Subject: Offset pipe wrench for tight plant rooms

Hello,

We supply fitters who maintain steel pipework in plant rooms and outdoors. Many of their pipes run close to a wall, where a straight wrench leaves no room for the hand. We would like you to design an offset pipe wrench for them. We expect to buy 6,000 a year, at a middle price.

It must turn threaded steel pipe from 1 inch to 3 inch (33.4 to 88.9 mm outside diameter). With the jaws square on the pipe and their tips touching the wall, the gripped part of the handle must stay at least 200 mm from the wall. The wrench is often used overhead, so it may weigh no more than 2.7 kg. With its jaws shut it must lie in a 650 mm tool box.

In daily work a fitter pulls with 400 N, about 500 mm from the pipe. On a seized joint he puts his weight on it, say 900 N at the same place, and nothing should be left bent or dented.

He must be able to set the size with the hand that holds the wrench. The setting must then stay put, and he must be able to take stroke after stroke without setting it again, whichever way up the wrench is held.

The sites are wet and gritty. The adjusting parts must come apart for cleaning without tools, and worn teeth must be renewable in the van with ordinary hand tools.

You are a hand-tool works with your own foundry and forge, so you know what tooling this number can carry. Please plan for one person assembling it at a bench, without special fixtures.

Regards,
Purchasing, pipe tools

# The design

**What the pipe does to the wrench**

The worst pull is 900 N at 500 mm, which is 450 N m. The teeth pass it to the pipe as two opposite forces along the tooth faces, so the smallest pipe loads the wrench hardest: 450 N m / 33.4 mm = 13.5 kN, against 5.1 kN on 3 inch pipe. The moving jaw must also be held against being pushed open. The side force acts 90 mm from the place where its shank leans on the body, and the pull 61 mm from the line on which the shank is held back, so the pull is 13.5 × 90 / 61, or about 20 kN. I size the head for these two forces.

**Room for the hand**

A straight handle in line with the shank would leave about 60 mm between handle and wall. I turn the head instead. At 15 degrees the gap is about 204 mm, but the jaw has to rock 3 degrees and that takes some 20 mm of it away. At 22 degrees I have nearly 250 mm under the middle of the hand, and still more than 210 mm at its inner edge after rocking. At 45 degrees there would be still more room, but with the jaws shut the shank's tail would stand 93 mm out from the nut seat, measured square to the handle, instead of 49 mm, and it would catch on neighbouring pipes. I keep 22 degrees.

The handle's material follows from the mass. Both jaws and the nut have to be steel. The same handle in iron would weigh more than two and a half times as much as in aluminium and add well over a kilogram, which breaks the 2.7 kg limit. So the handle is A356 aluminium, aged to T6, with a yield of about 185 MPa. It is an I-beam with a 7 mm web. Just behind the nut's lugs it is about 36 mm deep and 29 mm thick, and there it carries 900 N × 305 mm / 5,200 mm³ = 53 MPa.

**Setting with a thumb**

The hook jaw has a flat shank that cannot turn in its passage, and a ring nut draws it in or out. The thread is 1 1/4-5 Acme, one lead of 5.08 mm a turn. Going from 1 inch to 3 inch pipe takes between ten and eleven turns. A two-start thread would halve that, but its lead angle of 6.4 degrees is above the friction angle of oiled steel, about 6 degrees, and the setting could creep. The single start has 3.2 degrees and holds.

The nut is 44 mm across and stands a millimetre proud of the 42 mm housing on each side, so the thumb reaches it from either face. It bears on the housing under load. Two lugs behind it take the push when the jaws are opened. Between 5 and 6 mm of float lets it tilt with the shank.

**A jaw that gives and comes back**

To ratchet, the hook must open a little on the return stroke and close again by itself. A rigidly guided shank cannot do this. A separate frame hinged on a pin can, but it adds a frame, a pin and bored holes, all in the path of the 20 kN. I let the shank rock in the housing instead. The cored passage flares both ways from a crowned throat 13 mm ahead of the nut's seat, which gives 3 degrees each way.

The tooth faces open toward the mouth by 9 degrees. The hook's teeth lean toward the shank and the heel's toward the mouth. On the working stroke both catch, and the side force rocks the hook shut. On the way back the pipe rides over the backs of the teeth.

One spring alone would hold the jaw against one stop, so two oppose each other. If they rubbed directly on the thread, they would drag on the shank and catch its crests. I therefore put a guide round the shank: a leaf spring of 1.3 mm strip with a runner on the front edge, a tongue that pushes against the front wall, and a strap to a pad on the rear edge. A coil spring presses on that pad. The two forces meet in the guide and the shank slides freely. The coil is 1.6 mm wire, 11 mm across, with three and a half active turns, which gives 22.4 N/mm; fitted 1.6 mm short of its free length it presses with 36 N. With the tongue I estimate 0.55 N m a degree, or about 1.65 N m at full rock, against some 1.2 N m from the jaw's weight when wide open.

**Twenty kilonewtons into aluminium**

The side force passes from the shank through the leaf's tail into the throat, which is crowned to R100. Its corners are R4.5 at the front and R3.5 at the rear, because a crack would start there. The pull goes through the nut into a seat crowned to R150.

The heel jaw sits on a milled seat, with a tang in a 10 mm slot. A 45 degree ramp at the end of the slot takes the thrust. The 6 mm grooved pin runs through a 6.4 mm hole in the tang, so it only keeps the jaw in place.

**Making 6,000 a year**

The curved, flared passage calls for a sand core. That rules out pressure die casting, whose trapped gas would also blister in the T6 treatment. Sand moulds would work, but at this number a permanent die pays and gives a better surface. So the handle is gravity die cast, parted in its middle plane with 2 degrees of draft. A 14 mm slot runs on between the lugs so that their root does not freeze as a heavy lump. Heel seat, slot, pin hole and feeder stubs are cut in one set-up, then the handle is powder coated.

Both jaws are drop forged in 42CrMo4, which puts the grain round the hook's bend, with 7 degrees of draft. They are quenched and tempered, and only the teeth are hardened further. The hook's threaded edges are turned, then ground to 31.0 mm, so that each crest has a flat 6.9 mm wide to bear on. The nut is turned from C45 bar. The leaf is blanked and formed from strip, then hardened. The coil is wound in the shop and the pin is bought.

**Putting it together**

The heel jaw goes on its seat and the pin is driven in. The coil enters through the passage into its pocket. A thin blade through the nut's window holds it down while the leaf slides in from the mouth until its strap drops into a recess. The nut is held in its gap, the shank is pushed in and the nut is turned to draw it home.

**Check against the brief**

- Pipe 1 to 3 inch: met. 3 inch pipe lies on both rows of teeth and clears the shank, with about 19 mm of travel left before the tail is flush with the nut.
- Hand at least 200 mm from the wall: met, nearly 250 mm under the middle of the hand, and over 210 mm at its inner edge at full rock.
- 650 mm box: met, 555 mm with the jaws shut.
- 2.7 kg: to be checked again. The model below comes to between 2.2 and 2.4 kg by estimate, and the stronger head and the tail stop must share the 0.3 kg left.
- 400 N daily: not shown yet. The 900 N estimates below scale to 225 × 400 / 900 = 100 MPa at the swelling's foot and at most 185 × 400 / 900 = 82 MPa at the throat's corners, against 185 MPa, so neither place yields. But on 1 inch pipe the leaf's tail, only 7.6 mm wide, still presses on the throat's crown with 6 kN and may bed slightly into it, so the stronger crown must be sized for daily work too. Fatigue isn't shown either: those cast corners are pulled at every stroke, so their life has to be worked out before release, then tested on 1 inch pipe.
- 900 N without a mark: missed locally on small pipe. The beam is safe at 53 MPa. At the foot of the swelling round the nut's seat I estimate up to 225 MPa in compression on 1 inch pipe, and slightly over yield on 1 1/2 inch. The throat's corners come close to yield in tension on 1 inch. Nut and leaf may also bed slightly into their crowns. The swelling's foot, the throat's corners and both crowns must be strengthened; the sizes have to be worked out within the 0.3 kg left, and it needs a load test.
- One-handed setting that stays: the thread locks itself; thumb effort is to be tested.
- Repeated strokes in any position: to be tested, above all with the mouth up on 3 inch pipe, where the return torque has least to spare. The hook's weight, about 1 kg, hangs 19 mm further in there than with the jaws wide open, and holds it (1.2 - 0.19) / 0.55 = 1.8 of its 3 degrees open. The 1.2 degrees left let the middle of its teeth, 48 mm from the shank's axis, give 1.0 mm on the way back. The coil presses 25.5 mm from the middle of the throat, so one half as stiff would take away 11.2 × 25.5² = 7,300 N mm a radian, or 0.13 N m a degree. The hook would then hang 1.01 / 0.42 = 2.4 degrees open and its teeth could give only 0.5 mm, which I count as a miss. Fitted at no more than 36 N, the stiff coil spares the tongue.
- Cleaning without tools: met for the jaw and nut, which come out by hand; the guide and its coil stay in the passage. The price is a miss in safety: opening has no stop, so a careless user can run the jaw off, and overhead it would fall on someone. The shank's tail needs a hand-removable stop that meets the nut, within the 19 mm of travel left beyond 3 inch pipe. How it is held has to be worked out, for a steel pin pressed in tightly would not come out by hand, and a loose one would shake out.
- Wet and gritty sites: not shown. The leaf and coil are bare spring steel and sit where water and grit gather. They need a coating or a stainless grade, to be chosen before release, and rinsing the passage with the jaw out has to be tried.
- Renewing teeth: met, with a hammer and punch for the heel; the hook unscrews.
- Bench assembly by one person: to be tried, above all the blade step.
- Middle price: not costed.

Two more weak spots: the leaf's tongue works close to its elastic limit, and the thick block behind the housing is hard to feed, so I will section the first castings there. Each working stroke bends the tongue, so its fatigue life must be worked out and its length, width and thickness settled by that before release. This wrench is also not meant for the much higher proof torques of straight heavy-duty patterns. A fitter falls if it breaks under his weight, so the head must be worked out and tested for the proof torque the trade sets for offset wrenches, which may add mass.

**A jaw that drops and a head that dents**

The tail stop and the stronger head are not in the model below yet. Both hold up its release.

design.py (build123d, millimetres) builds the pieces and their assembly, and ends with product, the parts list, where each made piece names the folder of its shop programs. Its other words: bodies: what moves as one, the first standing still; joins: how the copies of a body hold; joints: a tree, each at 0 in the pose drawn; stops: copies that meet at the end of a range; couples: gears, screws, belts and cables; followers: pushed along until they touch; springs: their two ends; order: each copy with the way it comes from, and how far; show: about six seconds of the product at work; stands: false if it is held, hung or bolted down; comes_out: pulls right out; limbs: a latch, tab or flap that bends as part of its piece; yearly: how many are made in a year; spec: the ratings, loads, sizes and flows of such a product.

FILE: design.py
"""Aluminium end pipe wrench, 24 inch size, for pipe to 3 inch."""
import math

from build123d import *


# The head's frame has x along the shank from the nut's seat to the tail, y toward the handle and z across.
# Outlines are rows of (x, y, corner radius). Sizes named _Z count from the middle plane.
HEAD_ANGLE, HEEL_ANGLE, HOOK_ANGLE = 22, 7, 2
HEAD = Rot(Z=-HEAD_ANGLE)
HEEL = Pos(-51.5, -49.5) * Rot(Z=HEEL_ANGLE)  # its origin is the pin
HEIGHT = 52.6  # of the nut's seat above the floor
ROCK, PIVOT_X = 3, -13  # swing of the hook jaw each way, and the middle of the throat in which it rocks
CAST_DRAFT, FORGE_DRAFT, STOCK, CAST_PLAY = 2, 7, 1, 0.6

# Thread: 1 1/4-5 Acme, right hand, with a loose fit
MAJOR, LEAD, FLANKS, ROOT_D, ROOT_FLAT = 31.75, 5.08, 29, 26.2, 1.9
TURNED_FROM, THREAD_START, THREAD_TURNS = -40, -23, 26  # its start lies in the housing

# Teeth of both jaws
TEETH, TOOTH_PITCH, TOOTH_LEAN, TOOTH_ROOT, TOOTH_RUNOUT = 12, 4, 30, 0.5, 9.5

# Hook jaw
NOSE, TAIL, NECK_Y, BLANK_Y = -130, 112, 15.7, MAJOR / 2 + STOCK
SHANK_Y, DRESSED_FROM, WHEEL_R = 15.5, -70, 15  # both edges are ground along the flash line, which gives each crest a flat to bear on
SHANK = [(-37, NECK_Y, 20), (-30, BLANK_Y, 20), (TAIL, BLANK_Y, 16.5)]
HOOK = [(NOSE, NECK_Y, 40), (NOSE, -51.5, 72), (-107, -78, 6), (-99, -68, 6), (-97, -21.5, 3), (-77, -NECK_Y, 50)]
HOOK_TEETH = Pos(-94, -26.5) * Rot(Z=-HOOK_ANGLE)
JAW_PAD = [(2.5, 15, 8.5), (-15.5, 15, 8.5), (-15.5, -50.5, 6), (2.5, -52, 6)]  # from the first tooth
LAND = [(-79, 13, 12.5), (-15, 12, 5)]
PANELS = [(-72.5, 7.5, 7), (69.5, 7.5, 2.5)], [(73.5, 7.5, 7), (103, 7.5, 7)]
PANEL_Z, NECK_Z, SHANK_Z, JAW_Z = 3.5, 8.2, 8.5, 15
HOOK_CROWN = [(-46, NECK_Z, 40), (-83, NECK_Z, 30), (-108, 12, 40), (NOSE - 5, 7, 0)]  # x, z, radius
CENTRE_D, CENTRE_SINK, CENTRE_DEPTH = 2.5, 5, 4  # for the tailstock

# Heel jaw and pin, from the pin
SEAT_X, HEEL_FACE_X, HEEL_OUT, HEEL_IN = -7.5, -18.5, -16, 29.5
HEEL_TEETH = Pos(HEEL_FACE_X, -18) * Rot(Z=180)
SLOT_X, SLOT_R, SLOT_Z = 9, 25, 5
RAMP_Y = 24  # where the slot's 45 degree ramp, which takes the jaw's thrust off the pin, meets the seat
TANG_X, TANG_END, TANG_Z = SLOT_X - 0.3, RAMP_Y - 2, SLOT_Z - 0.15
PIN_D, PIN_CROWN = 6, 0.8  # ISO 8745 grooved pin, in a drilled hole of its own size
PIN_L, TANG_HOLE = 35, 6.4

# Nut
NUT_X, NUT_D, NUT_W, NUT_CHAMFER = 5, 44, 25.4, 1
COVE_R, COVE_DEPTH = 4, 1.2
NUT_BORE, NUT_ROOT_D, ENTRY_D, ENTRY_DEPTH = 26.9, 32.3, 33, 1.5
NUT_THREAD_START = (THREAD_START + LEAD / 2 - NUT_X) % LEAD - 2 * LEAD
SHUT, OPEN = -19.7, TAIL - NUT_X - NUT_W  # the jaw's travel until the teeth meet and until its tail is flush with the nut

# Handle, with x along its beam
BEAM_Y, BACK_Y, WINDOW_Y, WAIST_X, EDGE_R = 41.2, 60.5, 20.5, 355, 3.5
BEAM = [(WAIST_X, 14, 400), (438.5, 20, 18)]
RECESS = [(26.5, 12, 11.5), (WAIST_X, 7.5, 400), (431.5, 12.5, 11.5)]
HANG_HOLE = [(396.5, 6, 6.5), (424.5, 9, 8)]
SHOULDER = [(-7, 61.5, 70), (-36, 48.5, 28)]
WINDOW_CORNER, LUG_ROOT = (42.5, WINDOW_Y, 6), (72.5, 23, 31)
LUG_SLOT, LUG_SLOT_Z = [(28, -10, 0), (78, -10, 0), (78, WINDOW_Y, 14), (28, WINDOW_Y, 14)], 7
WEB_Z, GUSSET_Z, END_Z, BODY_Z, LUG_Z, BAND_Z, SWELL_Z = 3.5, 7, 9.5, 15, 17.5, 17.5, 21
TAPER = [(-110, 0, 0), (450, 0, 0), (450, END_Z, 0), (65, BODY_Z, 1000), (-110, BODY_Z, 0)]  # x, z, radius

# Housing, in the head's frame
HOUSING = [(-62.5, -31, 12), (-58, -66.5, 4.5), (-35, -62, 4.5), (-25, -34.5, 30), (STOCK, -24.5, 4.5), (STOCK, 22.5, 3)]
LUGS = [(32, 22, 30), (30.5, -3.5, 4.5), (42, -0.5, 14), (55, 13, 12)]
GUSSET = [(5, -26, 0), (-39.5, -26, 8), (-36.5, -70, 0), (5, -70, 0)]
BAND = [(-70, 18, 0), (-70, -75, 0), (-38, -75, 0), (-42.5, -30, 70), (-33, 33.5, 7)]
SWELL = [(10, 19.5, 0), (-11.5, 19.5, 7), (-11.5, -19, 10), (10, -22, 0)]
LUG_PAD = [(22, 21, 0), (22, -12, 0), (40, -12, 0), (41, 21, 6)]

# Leaf spring, along the middle of its strip: a runner and a tongue side by side on one tail, and a strap to the coil's pad
LEAF_T, LEAF_R, LIP_L, LIP_ANGLE = 1.3, 5.2, 3, 15
GUIDE_Y, PAD_Y = SHANK_Y + 0.1 + LEAF_T / 2, SHANK_Y + 0.5 + LEAF_T / 2
GUIDE_FROM, NARROW_FROM, GUIDE_TO, RUNNER_Z, PAD_L, PAD_Z = -52, -17, -4.5, 3.8, 15, 5.5
STRAP_FROM, STRAP_TO, FOOT_FROM, FOOT_TO, TAPER_Y, STRAP_Z = -44.5, -32.5, -49.5, -13, 8.5, 11
TONGUE_X, TONGUE_L, TONGUE_ANGLE, TONGUE_FREE, TONGUE_GIVE = -23, 36, 6, 3.8, 4.2
TONGUE_Z, TIP_Z, TIP_W, SLIT_Z, SLIT_FROM, SLIT_TO, SLIT_END_W = 6.5, 3.5, 2, 1.8, -42, -21, 4
SLIT = [(TONGUE_X - TONGUE_L, TIP_W - TIP_Z, 0), (SLIT_TO, SLIT_Z, 1.7), (SLIT_TO, SLIT_Z + SLIT_END_W, 1.7), (SLIT_FROM, SLIT_Z, 0)]  # x, z, radius
LIP = Vector(LIP_L, 0).rotate(Axis.Z, LIP_ANGLE)
TONGUE_TIP = Vector(TONGUE_X, -GUIDE_Y) + Vector(-TONGUE_L, 0).rotate(Axis.Z, TONGUE_ANGLE)

# Coil spring
COIL_D, COIL_WIRE, COIL_TURNS, COIL_L, COIL_FREE = 11, 1.6, 3.5, 15, 16.6
COIL_X, COIL_Y = (STRAP_FROM + STRAP_TO) / 2, PAD_Y + LEAF_T / 2

# Passage, as cast: it flares both ways from a crowned throat, on which the shank rolls
CORE_FROM, CORE_TO, CORE_END_Y, FLOOR_FROM, ROOF_FROM, THROAT_TO, THROAT_R = -85, 80, 23, -50.5, -20, -5.5, 100
FLOOR_Y, ROOF_Y, PAD_ROOM_Y = GUIDE_Y + LEAF_T / 2, SHANK_Y + 0.3, COIL_Y + LIP.Y
PASSAGE_Z, PASSAGE_R, STRAP_PLAY, GROOVE_Y = SHANK_Z + CAST_PLAY, 2, 1.2, TONGUE_TIP.Y - LEAF_T / 2
FLOOR_CORNER_R, ROOF_CORNER_R = 4.5, 3.5
STRAP_ROOM_Y, STRAP_ROOM_Z = FLOOR_Y - 0.3, STRAP_Z + 0.5
NUT_SEAT = [(12, -30, 0), (-1.1, -30, 0), (0.1, 15, 150), (-0.4, 24, 2.5), (12, 24, 0)]


def tan(angle):
    return math.tan(math.radians(angle))


def placed(place, rows):
    return [(*tuple((place * Pos(x, y)).position)[:2], r) for x, y, r in rows]


def mirrored(rows, axis_y=0):
    return [(x, axis_y - y, r) for x, y, r in rows] + [(x, axis_y + y, r) for x, y, r in reversed(rows)]


def outline(rows):
    with BuildSketch() as sketch:
        with BuildLine():
            FilletPolyline([row[:2] for row in rows], radius=[row[2] for row in rows], close=True)
        make_face()
    return sketch.sketch


def boss(rows, z0, z1, taper, edge=0):
    """A drafted body that narrows from its outline at z0 to z1, where its edge is rounded."""
    with BuildPart() as body:
        extrude(outline(rows), abs(z1 - z0), dir=(0, 0, 1))
        draft(body.faces().filter_by(Plane.XY, reverse=True), Plane.XY, taper)
        if edge:
            fillet(body.edges().group_by(Axis.Z)[-1], edge)
        if z1 < z0:
            mirror(about=Plane.XY, mode=Mode.REPLACE)
    return Pos(Z=z0) * body.part


def slab(rows, z0, z1, edge):
    """A straight body from z0 to z1, with its edges rounded at both."""
    with BuildPart() as body:
        extrude(Pos(Z=z0) * outline(rows), z1 - z0, dir=(0, 0, 1))
        fillet(body.edges().filter_by(Plane.XY), edge)
    return body.part


def rim(half, taper):
    """The edges where the drafted wall of a half meets its side."""
    walls = half.faces().filter_by(lambda f: abs(f.normal_at().Z - math.sin(math.radians(taper))) < 0.005)
    edges = [e for wall in walls for e in wall.edges()]
    return [e for e in edges if edges.count(e) == 1 and e.center().Z > 1]


def seam(half):
    """The edges where the last feature meets a half, above the parting."""
    return half.edges(Select.NEW).filter_by(lambda e: e.center().Z > 1)


def thread_groove(root_d, mouth_d):
    """One turn of the Acme groove about x, starting on the +z side."""
    half = ROOT_FLAT / 2 + abs(mouth_d - root_d) / 2 * tan(FLANKS / 2)
    with BuildPart() as groove:
        with BuildLine() as path:
            Helix(LEAD, LEAD, root_d / 2)
        with BuildSketch(Plane.XZ):
            Polygon((root_d / 2, -ROOT_FLAT / 2), (mouth_d / 2, -half), (mouth_d / 2, half), (root_d / 2, ROOT_FLAT / 2), align=None)
        sweep(path=path.line, is_frenet=True)
    return Plane((0, 0, 0), x_dir=(0, 0, 1), z_dir=(1, 0, 0)) * groove.part


def tooth_roots():
    """From the first tip; the teeth point to +x and their steep flanks look to +y."""
    back = Vector(0, -TOOTH_PITCH * math.cos(math.radians(TOOTH_LEAN))).rotate(Axis.Z, -TOOTH_LEAN)
    return [back - Vector(0, k * TOOTH_PITCH) for k in range(TEETH - 1)]


def tooth_gaps():
    roots, run = tooth_roots(), Vector(0, TOOTH_RUNOUT).rotate(Axis.Z, -TOOTH_LEAN)
    first, last = roots[0] + run, Vector(0, (1 - TEETH) * TOOTH_PITCH) - run
    saw = [row for k, root in enumerate(roots, 1) for row in ((root.X, root.Y, TOOTH_ROOT), (0, -k * TOOTH_PITCH, 0))]
    return outline([(first.X, first.Y, 0), *saw, (last.X, last.Y, 0), (first.X, last.Y, 0)])


def slot_outline(floor):
    """Of the slot and of the tang: a floor that turns up into the ramp."""
    out = 2 * HEEL_OUT
    return outline([(SEAT_X, out, 0), (floor, out, 0), (floor, RAMP_Y + SEAT_X - floor, SLOT_R), (SEAT_X, RAMP_Y, 0)])


def handle_body():
    rows = [*SHOULDER, *placed(HEAD, HOUSING), WINDOW_CORNER, *placed(HEAD, LUGS), LUG_ROOT, *mirrored(BEAM, BEAM_Y)]
    with BuildPart() as body:
        extrude(Plane.XZ * outline(TAPER), 2 * BACK_Y, both=True)
        for pad, top in (BAND, BAND_Z), (SWELL, SWELL_Z), (LUG_PAD, LUG_Z):
            add(boss(placed(HEAD, pad), BODY_Z, top, taper=42, edge=4))
            fillet(body.edges(Select.LAST).group_by(Axis.Z)[0], 2)
        add(boss(rows, 0, SWELL_Z + 1, CAST_DRAFT), mode=Mode.INTERSECT)
        fillet(rim(body, CAST_DRAFT), EDGE_R)
        for recess, floor in (placed(HEAD, GUSSET), GUSSET_Z), (mirrored(RECESS, BEAM_Y), WEB_Z):
            add(boss(recess, BODY_Z + 0.5, floor, taper=10, edge=3), mode=Mode.SUBTRACT)
            fillet(seam(body), 1.5)
        add(boss(mirrored(HANG_HOLE, BEAM_Y), END_Z, 0, taper=3), mode=Mode.SUBTRACT)
        fillet(seam(body), 1)
        mirror(about=Plane.XY)
    return body.part


def flare(x, y, r=0):
    """The row at x of the wall that a face along the shank, at y, meets at full rock."""
    return x, y + math.copysign((x - PIVOT_X) * tan(ROCK), y), r


def strap_outline(play, top):
    """Of the strap and of its recess; its foot runs along most of the runner, which it stiffens."""
    mouth_side, nut_side = ([flare(strap, top, 2), (strap, play + TAPER_Y, 4), (foot, play - TAPER_Y, 4), (foot, -MAJOR, 0)]
                            for strap, foot in ((STRAP_FROM - play, FOOT_FROM - play), (STRAP_TO + play, FOOT_TO + play)))
    return outline(mouth_side + nut_side[::-1])


def strap_recess():
    """The strap rocks in it but cannot follow the shank."""
    with BuildPart() as recess:  # well rounded along the floor, where the cheek carries most
        with BuildSketch(Plane((PIVOT_X, -STRAP_ROOM_Y, 0), x_dir=(-tan(ROCK), 1, 0), z_dir=(1, tan(ROCK), 0))):
            RectangleRounded(2 * MAJOR, 2 * STRAP_ROOM_Z, LEAF_R, align=(Align.MIN, Align.CENTER))
        extrude(amount=-CORE_FROM, both=True)
        extrude(strap_outline(STRAP_PLAY, STRAP_ROOM_Y), BODY_Z, dir=(0, 0, 1), mode=Mode.INTERSECT)
        fillet(seam(recess), 1.5)
    return recess.part


def handle_core():
    floor, roof = ([flare(PIVOT_X, side * y, THROAT_R), flare(THROAT_TO, side * y), flare(THROAT_TO + LIP.X, side * (y + LIP.Y)), (CORE_TO, side * CORE_END_Y, 0)]
                   for side, y in ((-1, FLOOR_Y), (1, ROOF_Y)))
    mouth = [flare(ROOF_FROM, ROOF_Y, 5), flare(COIL_X + PAD_L / 2 + 2 * LIP_L, PAD_ROOM_Y, 5), flare(CORE_FROM, PAD_ROOM_Y),
             flare(CORE_FROM, -FLOOR_Y - LIP.Y), flare(FLOOR_FROM - LIP.X, -FLOOR_Y - LIP.Y), flare(FLOOR_FROM, -FLOOR_Y)]
    groove = [(CORE_FROM, 0, 0), (CORE_FROM, GROOVE_Y, 0), (STRAP_TO, GROOVE_Y, 20), (PIVOT_X, -GUIDE_Y, 0), (PIVOT_X, 0, 0)]
    with BuildPart() as core:
        # Passage with a ramp at each end of the throat, and the slot between the lugs
        extrude(outline(floor + roof[::-1] + mouth), PASSAGE_Z, both=True)
        # Its corners are well rounded where the throat carries the side force, and run out to tighter ones round the leaf spring
        for side, radius in (-1, FLOOR_CORNER_R), (1, ROOF_CORNER_R):
            fillet(core.edges().filter_by(Plane.XY).filter_by(lambda e: side * e.center().Y > SHANK_Y), radius)
        add(slab([*mouth, flare(ROOF_FROM, -FLOOR_Y), *mirrored([(THROAT_TO, ROOT_D / 2, 0)])], -PASSAGE_Z, PASSAGE_Z, PASSAGE_R))
        # The nut's seat is crowned over the solid rear wall, so that the nut rolls there as the jaw rocks
        extrude(outline(NUT_SEAT), SWELL_Z + STOCK, both=True)
        # Groove for the tongue, open to the mouth
        add(slab(groove, -TONGUE_Z - 1, SLIT_Z + CAST_PLAY, 1))
        add(strap_recess())
        # Pocket for the coil spring
        with Locations((COIL_X, COIL_Y)):
            Cylinder(COIL_D / 2 + CAST_PLAY, 2 * COIL_L, rotation=(90, 0, 0))
        fillet(core.edges().group_by(Axis.Y)[-1], CAST_PLAY)
        # A narrower slot runs on between the lugs up to the beam's flange, so that their root freezes with it
        add(slab(placed(HEAD.inverse(), LUG_SLOT), -LUG_SLOT_Z, LUG_SLOT_Z, ROOF_CORNER_R))
    return HEAD * core.part


def make_handle():
    with BuildPart() as handle:
        add(handle_body())
        add(handle_core(), mode=Mode.SUBTRACT)
        split(bisect_by=Plane.XZ.offset(-BACK_Y))  # flat where the gate is cut off
        with BuildSketch(Plane(HEAD * HEEL)):  # seat of the heel jaw
            with Locations((SEAT_X, 0)):
                Rectangle(SEAT_X - HEEL_FACE_X, 2 * HEEL_IN, align=(Align.MAX, Align.CENTER))
        extrude(amount=BAND_Z, both=True, mode=Mode.SUBTRACT)
        extrude(HEAD * HEEL * slot_outline(SLOT_X), SLOT_Z, both=True, mode=Mode.SUBTRACT)  # slot for its tang
        with Locations(HEAD * HEEL):
            Hole(PIN_D / 2)
    return handle.part


def hook_forging(grinding_stock=0):
    flat = SHANK_Z + grinding_stock
    crown = [(NOSE - 5, 0, 0), (TAIL + 5, 0, 0), (TAIL + 5, flat, 0), (THREAD_START - 3, flat, 40), *HOOK_CROWN]
    with BuildPart() as hook:
        extrude(Plane.XZ * outline(crown), TAIL, both=True)
        add(boss(HOOK + mirrored(SHANK), 0, JAW_Z, FORGE_DRAFT), mode=Mode.INTERSECT)
        fillet(rim(hook, FORGE_DRAFT), EDGE_R)
        add(boss(mirrored(LAND), 0, flat, FORGE_DRAFT, edge=1))
        add(boss(placed(HOOK_TEETH, JAW_PAD), 0, JAW_Z + grinding_stock, FORGE_DRAFT, edge=1))
        fillet(seam(hook), 2)
        for panel in PANELS:
            add(boss(mirrored(panel), flat, PANEL_Z, taper=10, edge=1.5), mode=Mode.SUBTRACT)
        mirror(about=Plane.XY)
    return hook.part


def make_hook_jaw():
    groove = thread_groove(ROOT_D, MAJOR + 1)
    with BuildPart() as hook:
        add(hook_forging())
        extrude(HOOK_TEETH * tooth_gaps(), JAW_Z + 1, both=True, mode=Mode.SUBTRACT)
        with Locations(Plane.YZ.offset(TAIL)):
            CounterSinkHole(CENTRE_D / 2, CENTRE_SINK / 2, CENTRE_DEPTH, 90)
        with BuildSketch(Plane.YZ.offset(TURNED_FROM)):  # both edges are turned to the thread's diameter
            Circle(MAJOR)
            Circle(MAJOR / 2, mode=Mode.SUBTRACT)
        extrude(amount=TAIL - TURNED_FROM, mode=Mode.SUBTRACT)
        with Locations([(THREAD_START + k * LEAD, 0) for k in range(THREAD_TURNS)]):
            add(groove, mode=Mode.SUBTRACT)
        with BuildSketch():  # flats along both edges
            with Locations((DRESSED_FROM - WHEEL_R, -SHANK_Y - WHEEL_R), (NOSE, SHANK_Y + WHEEL_R)):
                SlotOverall(2 * (TAIL - NOSE), 2 * WHEEL_R, align=(Align.MIN, Align.CENTER))
        extrude(amount=SHANK_Z, both=True, mode=Mode.SUBTRACT)
    return hook.part


def heel_forging(grinding_stock=0):
    stock, edge = (STOCK + z * tan(FORGE_DRAFT) for z in (JAW_Z, TANG_Z))
    face, back, end = HEEL_FACE_X - stock, SEAT_X + stock, HEEL_OUT + 0.5
    root, floor, ramp = SEAT_X - 1, TANG_X + edge, SEAT_X + RAMP_Y + edge * math.sqrt(2)
    block = [(face, HEEL_OUT, EDGE_R), (back, HEEL_OUT, EDGE_R), (back, HEEL_IN, EDGE_R), (face, HEEL_IN, EDGE_R)]
    tang = [(root, end, 0), (floor, end, EDGE_R), (floor, ramp - floor, SLOT_R), (root, ramp - root, 0)]
    with BuildPart() as heel:
        add(boss(block, 0, JAW_Z + grinding_stock, FORGE_DRAFT, edge=1))
        add(boss(tang, 0, TANG_Z + STOCK, FORGE_DRAFT, edge=1))
        fillet(seam(heel), 2)
        mirror(about=Plane.XY)
    return heel.part


def make_heel_jaw():
    with BuildPart() as heel:
        with BuildSketch():  # milled tang
            add(slot_outline(TANG_X))
            split(bisect_by=Plane.XZ.offset(-TANG_END))
        extrude(amount=TANG_Z, both=True)
        with Locations((SEAT_X, 0)):  # the block, whose milled shoulders lie on the seat
            Box(HEEL_IN, 3 * HEEL_IN, 3 * JAW_Z, align=(Align.MAX, Align.CENTER, Align.CENTER))
        add(heel_forging(), mode=Mode.INTERSECT)
        extrude(HEEL_TEETH * tooth_gaps(), JAW_Z + 1, both=True, mode=Mode.SUBTRACT)
        Hole(TANG_HOLE / 2)
    return heel.part


def make_pin():
    with BuildPart() as pin:
        with BuildSketch(Plane.XZ):  # the three grooves, whose raised edges grip one cheek, are not drawn
            with BuildLine():
                Polyline((0, PIN_L / 2), (0, 0), (PIN_D / 2, 0), (PIN_D / 2, PIN_L / 2 - PIN_CROWN))
                TangentArc((0, PIN_L / 2), (PIN_D / 2, PIN_L / 2 - PIN_CROWN), tangent=(1, 0))
            make_face()
            mirror(about=Plane.XZ)
        revolve()
    return pin.part


def make_nut():
    r = NUT_D / 2
    end = [(ENTRY_DEPTH, NUT_BORE / 2), (0, ENTRY_D / 2), (0, r - NUT_CHAMFER), (NUT_CHAMFER, r)]
    groove = thread_groove(NUT_ROOT_D, NUT_BORE - 1)
    with BuildPart() as nut:
        with BuildSketch():
            Polygon(*end, *[(NUT_W - x, y) for x, y in reversed(end)], align=None)
            with Locations((NUT_W / 2, r - COVE_DEPTH + COVE_R)):  # cove between two bands, whose knurl is not drawn
                Circle(COVE_R, mode=Mode.SUBTRACT)
        revolve(axis=Axis.X)
        with Locations([(NUT_THREAD_START + k * LEAD, 0) for k in range(round(NUT_W / LEAD) + 2)]):
            add(groove, mode=Mode.SUBTRACT)
    return nut.part


def strip(path, z0, z1):
    """A length of the leaf spring from z0 to z1, bent at the corners of its path."""
    with BuildPart() as length:
        with BuildSketch(Plane.XY.offset(z0)):
            with BuildLine():
                FilletPolyline(path, radius=LEAF_R + LEAF_T / 2)
            trace(line_width=LEAF_T)
        extrude(amount=z1 - z0, dir=(0, 0, 1))
    return length.part


def lipped(x0, x1, y):
    """A path along the shank whose ends turn away from it, so that no crest meets an edge."""
    out = y + math.copysign(LIP.Y, y)
    return [(x0 - LIP.X, out), (x0, y), (x1, y), (x1 + LIP.X, out)]

def make_leaf_spring():
    runner, tip = lipped(GUIDE_FROM, GUIDE_TO, -GUIDE_Y), TONGUE_X - TONGUE_L
    with BuildPart() as leaf:
        with BuildSketch(Plane.YZ):  # strap round the shank
            with Locations(((PAD_Y - GUIDE_Y) / 2, STRAP_Z)):
                RectangleRounded(GUIDE_Y + PAD_Y + LEAF_T, 3 * STRAP_Z, LEAF_R + LEAF_T, align=(Align.CENTER, Align.MAX))
            offset(amount=-LEAF_T, mode=Mode.SUBTRACT)
        extrude(amount=GUIDE_FROM)
        extrude(Pos(Z=RUNNER_Z) * strap_outline(0, MAJOR), STRAP_Z, dir=(0, 0, 1), mode=Mode.INTERSECT)
        add(strip(lipped(COIL_X - PAD_L / 2, COIL_X + PAD_L / 2, PAD_Y), -PAD_Z, RUNNER_Z))  # pad, with the coil between its lips
        add(strip(runner, SLIT_Z, RUNNER_Z))  # runner, on which four crests of the thread lie at once
        add(strip([TONGUE_TIP, (TONGUE_X, -GUIDE_Y), *runner[2:]], -TONGUE_Z, SLIT_Z))  # tongue as it sits
        with BuildSketch(Plane.XZ):  # it tapers so that it bends evenly, and the slit beside it ends wide and round
            add(outline([*SLIT, (tip, SLIT_Z, 0)]))
            Polygon((TONGUE_X - LEAF_T, -TONGUE_Z), (tip, -TIP_Z), (tip, -TONGUE_Z), align=None)
            add(outline([(SLIT_TO, -TONGUE_Z, 0), (NARROW_FROM, -RUNNER_Z, 4), (0, -RUNNER_Z, 0), (0, -TONGUE_Z, 0)]))  # the tail lies between the throat's corners
        extrude(amount=MAJOR, mode=Mode.SUBTRACT)
        corners = leaf.edges().filter_by(lambda e: abs(e.length - LEAF_T) < 0.005 and e.center().Z < SHANK_Z)
        fillet(corners.filter_by(lambda e: e.center().Y > 0 or not SLIT_FROM - 1 < e.center().X < SLIT_TO + 1), LEAF_T / 2)
    return leaf.part


def make_coil_spring():
    with BuildPart() as spring:
        with BuildSketch():
            Circle(COIL_D / 2)
            Circle(COIL_D / 2 - COIL_WIRE, mode=Mode.SUBTRACT)
        extrude(amount=COIL_L)
    return spring.part


UPRIGHT = Pos(Z=HEIGHT) * Rot(X=90)
IN_HEAD = UPRIGHT * HEAD


def at(x, y, z=0):
    return list((IN_HEAD * Pos(x, y, z)).position)


def way(x, y, z=0):
    return list(Vector(at(x, y, z)) - Vector(at(0, 0)))


if __name__ == "__main__":
    assembly = Compound(children=[
        UPRIGHT * make_handle(),  # Handle-1
        IN_HEAD * make_hook_jaw(),  # Hook jaw-1
        IN_HEAD * HEEL * make_heel_jaw(),  # Heel jaw-1
        IN_HEAD * HEEL * make_pin(),  # Pin-1
        IN_HEAD * Pos(NUT_X, 0) * make_nut(),  # Nut-1
        IN_HEAD * make_leaf_spring(),  # Leaf spring-1
        IN_HEAD * Pos(COIL_X, COIL_Y) * Rot(X=-90) * make_coil_spring(),  # Coil spring-1
    ])

product = {
    "name": "Aluminium end pipe wrench, 24 inch",
    "yearly": 6000,
    "pieces": {
        "Handle": {"folder": "handle", "material": "aluminium A356", "finish": "#a9a9ab paint"},  # aged to T6 and powder coated
        # Both jaws are quenched and tempered right through before their teeth are cut and hardened
        "Hook jaw": {"folder": "hook_jaw", "material": "alloy steel 42CrMo4", "finish": "blackened steel"},  # its ground flats are bright
        "Heel jaw": {"folder": "heel_jaw", "material": "alloy steel 42CrMo4", "finish": "steel"},
        "Pin": {"bought": f"ISO 8745 grooved pin {PIN_D} x {PIN_L}", "material": "steel", "finish": "zinc steel", "grams": 8},
        "Nut": {"folder": "nut", "material": "steel C45", "finish": "blackened steel"},
        "Leaf spring": {"folder": "leaf_spring", "material": "spring steel", "finish": "steel"},
        "Coil spring": {"folder": "coil_spring", "material": "spring steel", "finish": "steel"},
    },
    # Only one end of the coil spring moves with the guide, and the heel jaw has a few tenths of play on its pin
    "bodies": {"frame": ["Handle-1", "Heel jaw-1", "Pin-1"], "guide": ["Leaf spring-1", "Coil spring-1"], "jaw": ["Hook jaw-1"], "nut": ["Nut-1"]},
    "joins": [["Pin-1", "Handle-1", "press"]],  # a punch drives it out to renew the heel jaw
    "joints": [
        # There is no hinge pin: shank and guide rock loosely in the throat
        {"name": "rock", "type": "hinge", "on": "frame", "moves": "guide", "at": at(PIVOT_X, 0), "axis": way(0, 0, 1), "range": [-ROCK, ROCK]},
        # The cheeks of the passage guide the shank sideways; about four turns beyond OPEN its thread leaves the nut and it pulls out
        {"name": "open", "type": "slide", "on": "guide", "moves": "jaw", "at": at(0, 0), "axis": way(-1, 0), "range": [SHUT, OPEN], "comes_out": True},
        # The nut turns on the shank's thread and floats 6 mm with the jaw, between the lugs and the seat on which it bears under load
        {"name": "nut", "type": "hinge", "on": "guide", "moves": "nut", "at": at(NUT_X, 0), "axis": way(1, 0),
         "range": [SHUT * 360 / LEAD, OPEN * 360 / LEAD]},
    ],
    "couples": [{"follows": "open", "drive": "nut", "ratio": LEAD / 360, "between": ["Hook jaw-1", "Nut-1"]}],
    "stops": [{"joint": "open", "at": SHUT, "between": ["Hook jaw-1", "Heel jaw-1"]},
              *({"joint": "rock", "at": end, "between": ["Leaf spring-1", "Handle-1"]} for end in (-ROCK, ROCK))],
    "springs": [{"copy": "Coil spring-1", "from": ["guide", at(COIL_X, COIL_Y)], "to": ["frame", at(COIL_X, COIL_Y + COIL_L)]}],
    "limbs": [{"name": "tongue", "of": "Leaf spring-1", "at": at(TONGUE_X, -GUIDE_Y), "axis": way(0, 0, 1), "range": [-TONGUE_GIVE, TONGUE_FREE],
               "box": [[TONGUE_TIP.X - 1, TONGUE_TIP.Y - LEAF_T, -TONGUE_Z - 1], [TONGUE_X, LEAF_T - GUIDE_Y, SLIT_Z - 0.1]]}],
    "followers": [{"joint": "tongue", "between": ["tongue", "Handle-1"], "toward": 1}],
    "order": [
        {"put": ["Handle-1"]},
        {"put": ["Heel jaw-1"], "from": way(-1, -tan(HEEL_ANGLE)), "travel": 30},
        {"put": ["Pin-1"], "from": way(0, 0, 1), "travel": 45},
        # A blade from the nut's window holds the coil down in its pocket until the pad lies over it; the groove presses the tongue back
        {"put": ["Coil spring-1"], "path": [way(0, -COIL_Y - COIL_L / 2), way(CORE_FROM, 0)]},
        {"put": ["Leaf spring-1"], "path": [way(0, 0.8, PASSAGE_Z - STRAP_Z - 0.1), way(CORE_FROM, 0)]},
        {"put": ["Nut-1"], "from": way(0, -1), "travel": 60},
        {"put": ["Hook jaw-1"], "from": way(-1, 0), "travel": 200},  # pushed up to the nut, then drawn in by turning it
    ],
    "show": [{"move": {"nut": 7 * 360}, "seconds": 2.2},
             *({"move": {"rock": angle}, "seconds": 0.4} for angle in (-ROCK, ROCK, -ROCK, ROCK, 0)),
             {"move": {"nut": 0}, "seconds": 2}],
    "stands": False,
    "spec": {"size": [574, None, None], "grams": 2200,
             "work": [{"drive": "nut", "by": "finger", "out": "open", "travel": 100}],
             "loads": [{"on": "Handle-1", "newtons": 900, "way": [0, 0, -1], "at": [395, 0, HEIGHT + BEAM_Y]}]},  # 450 N m on the pipe
}
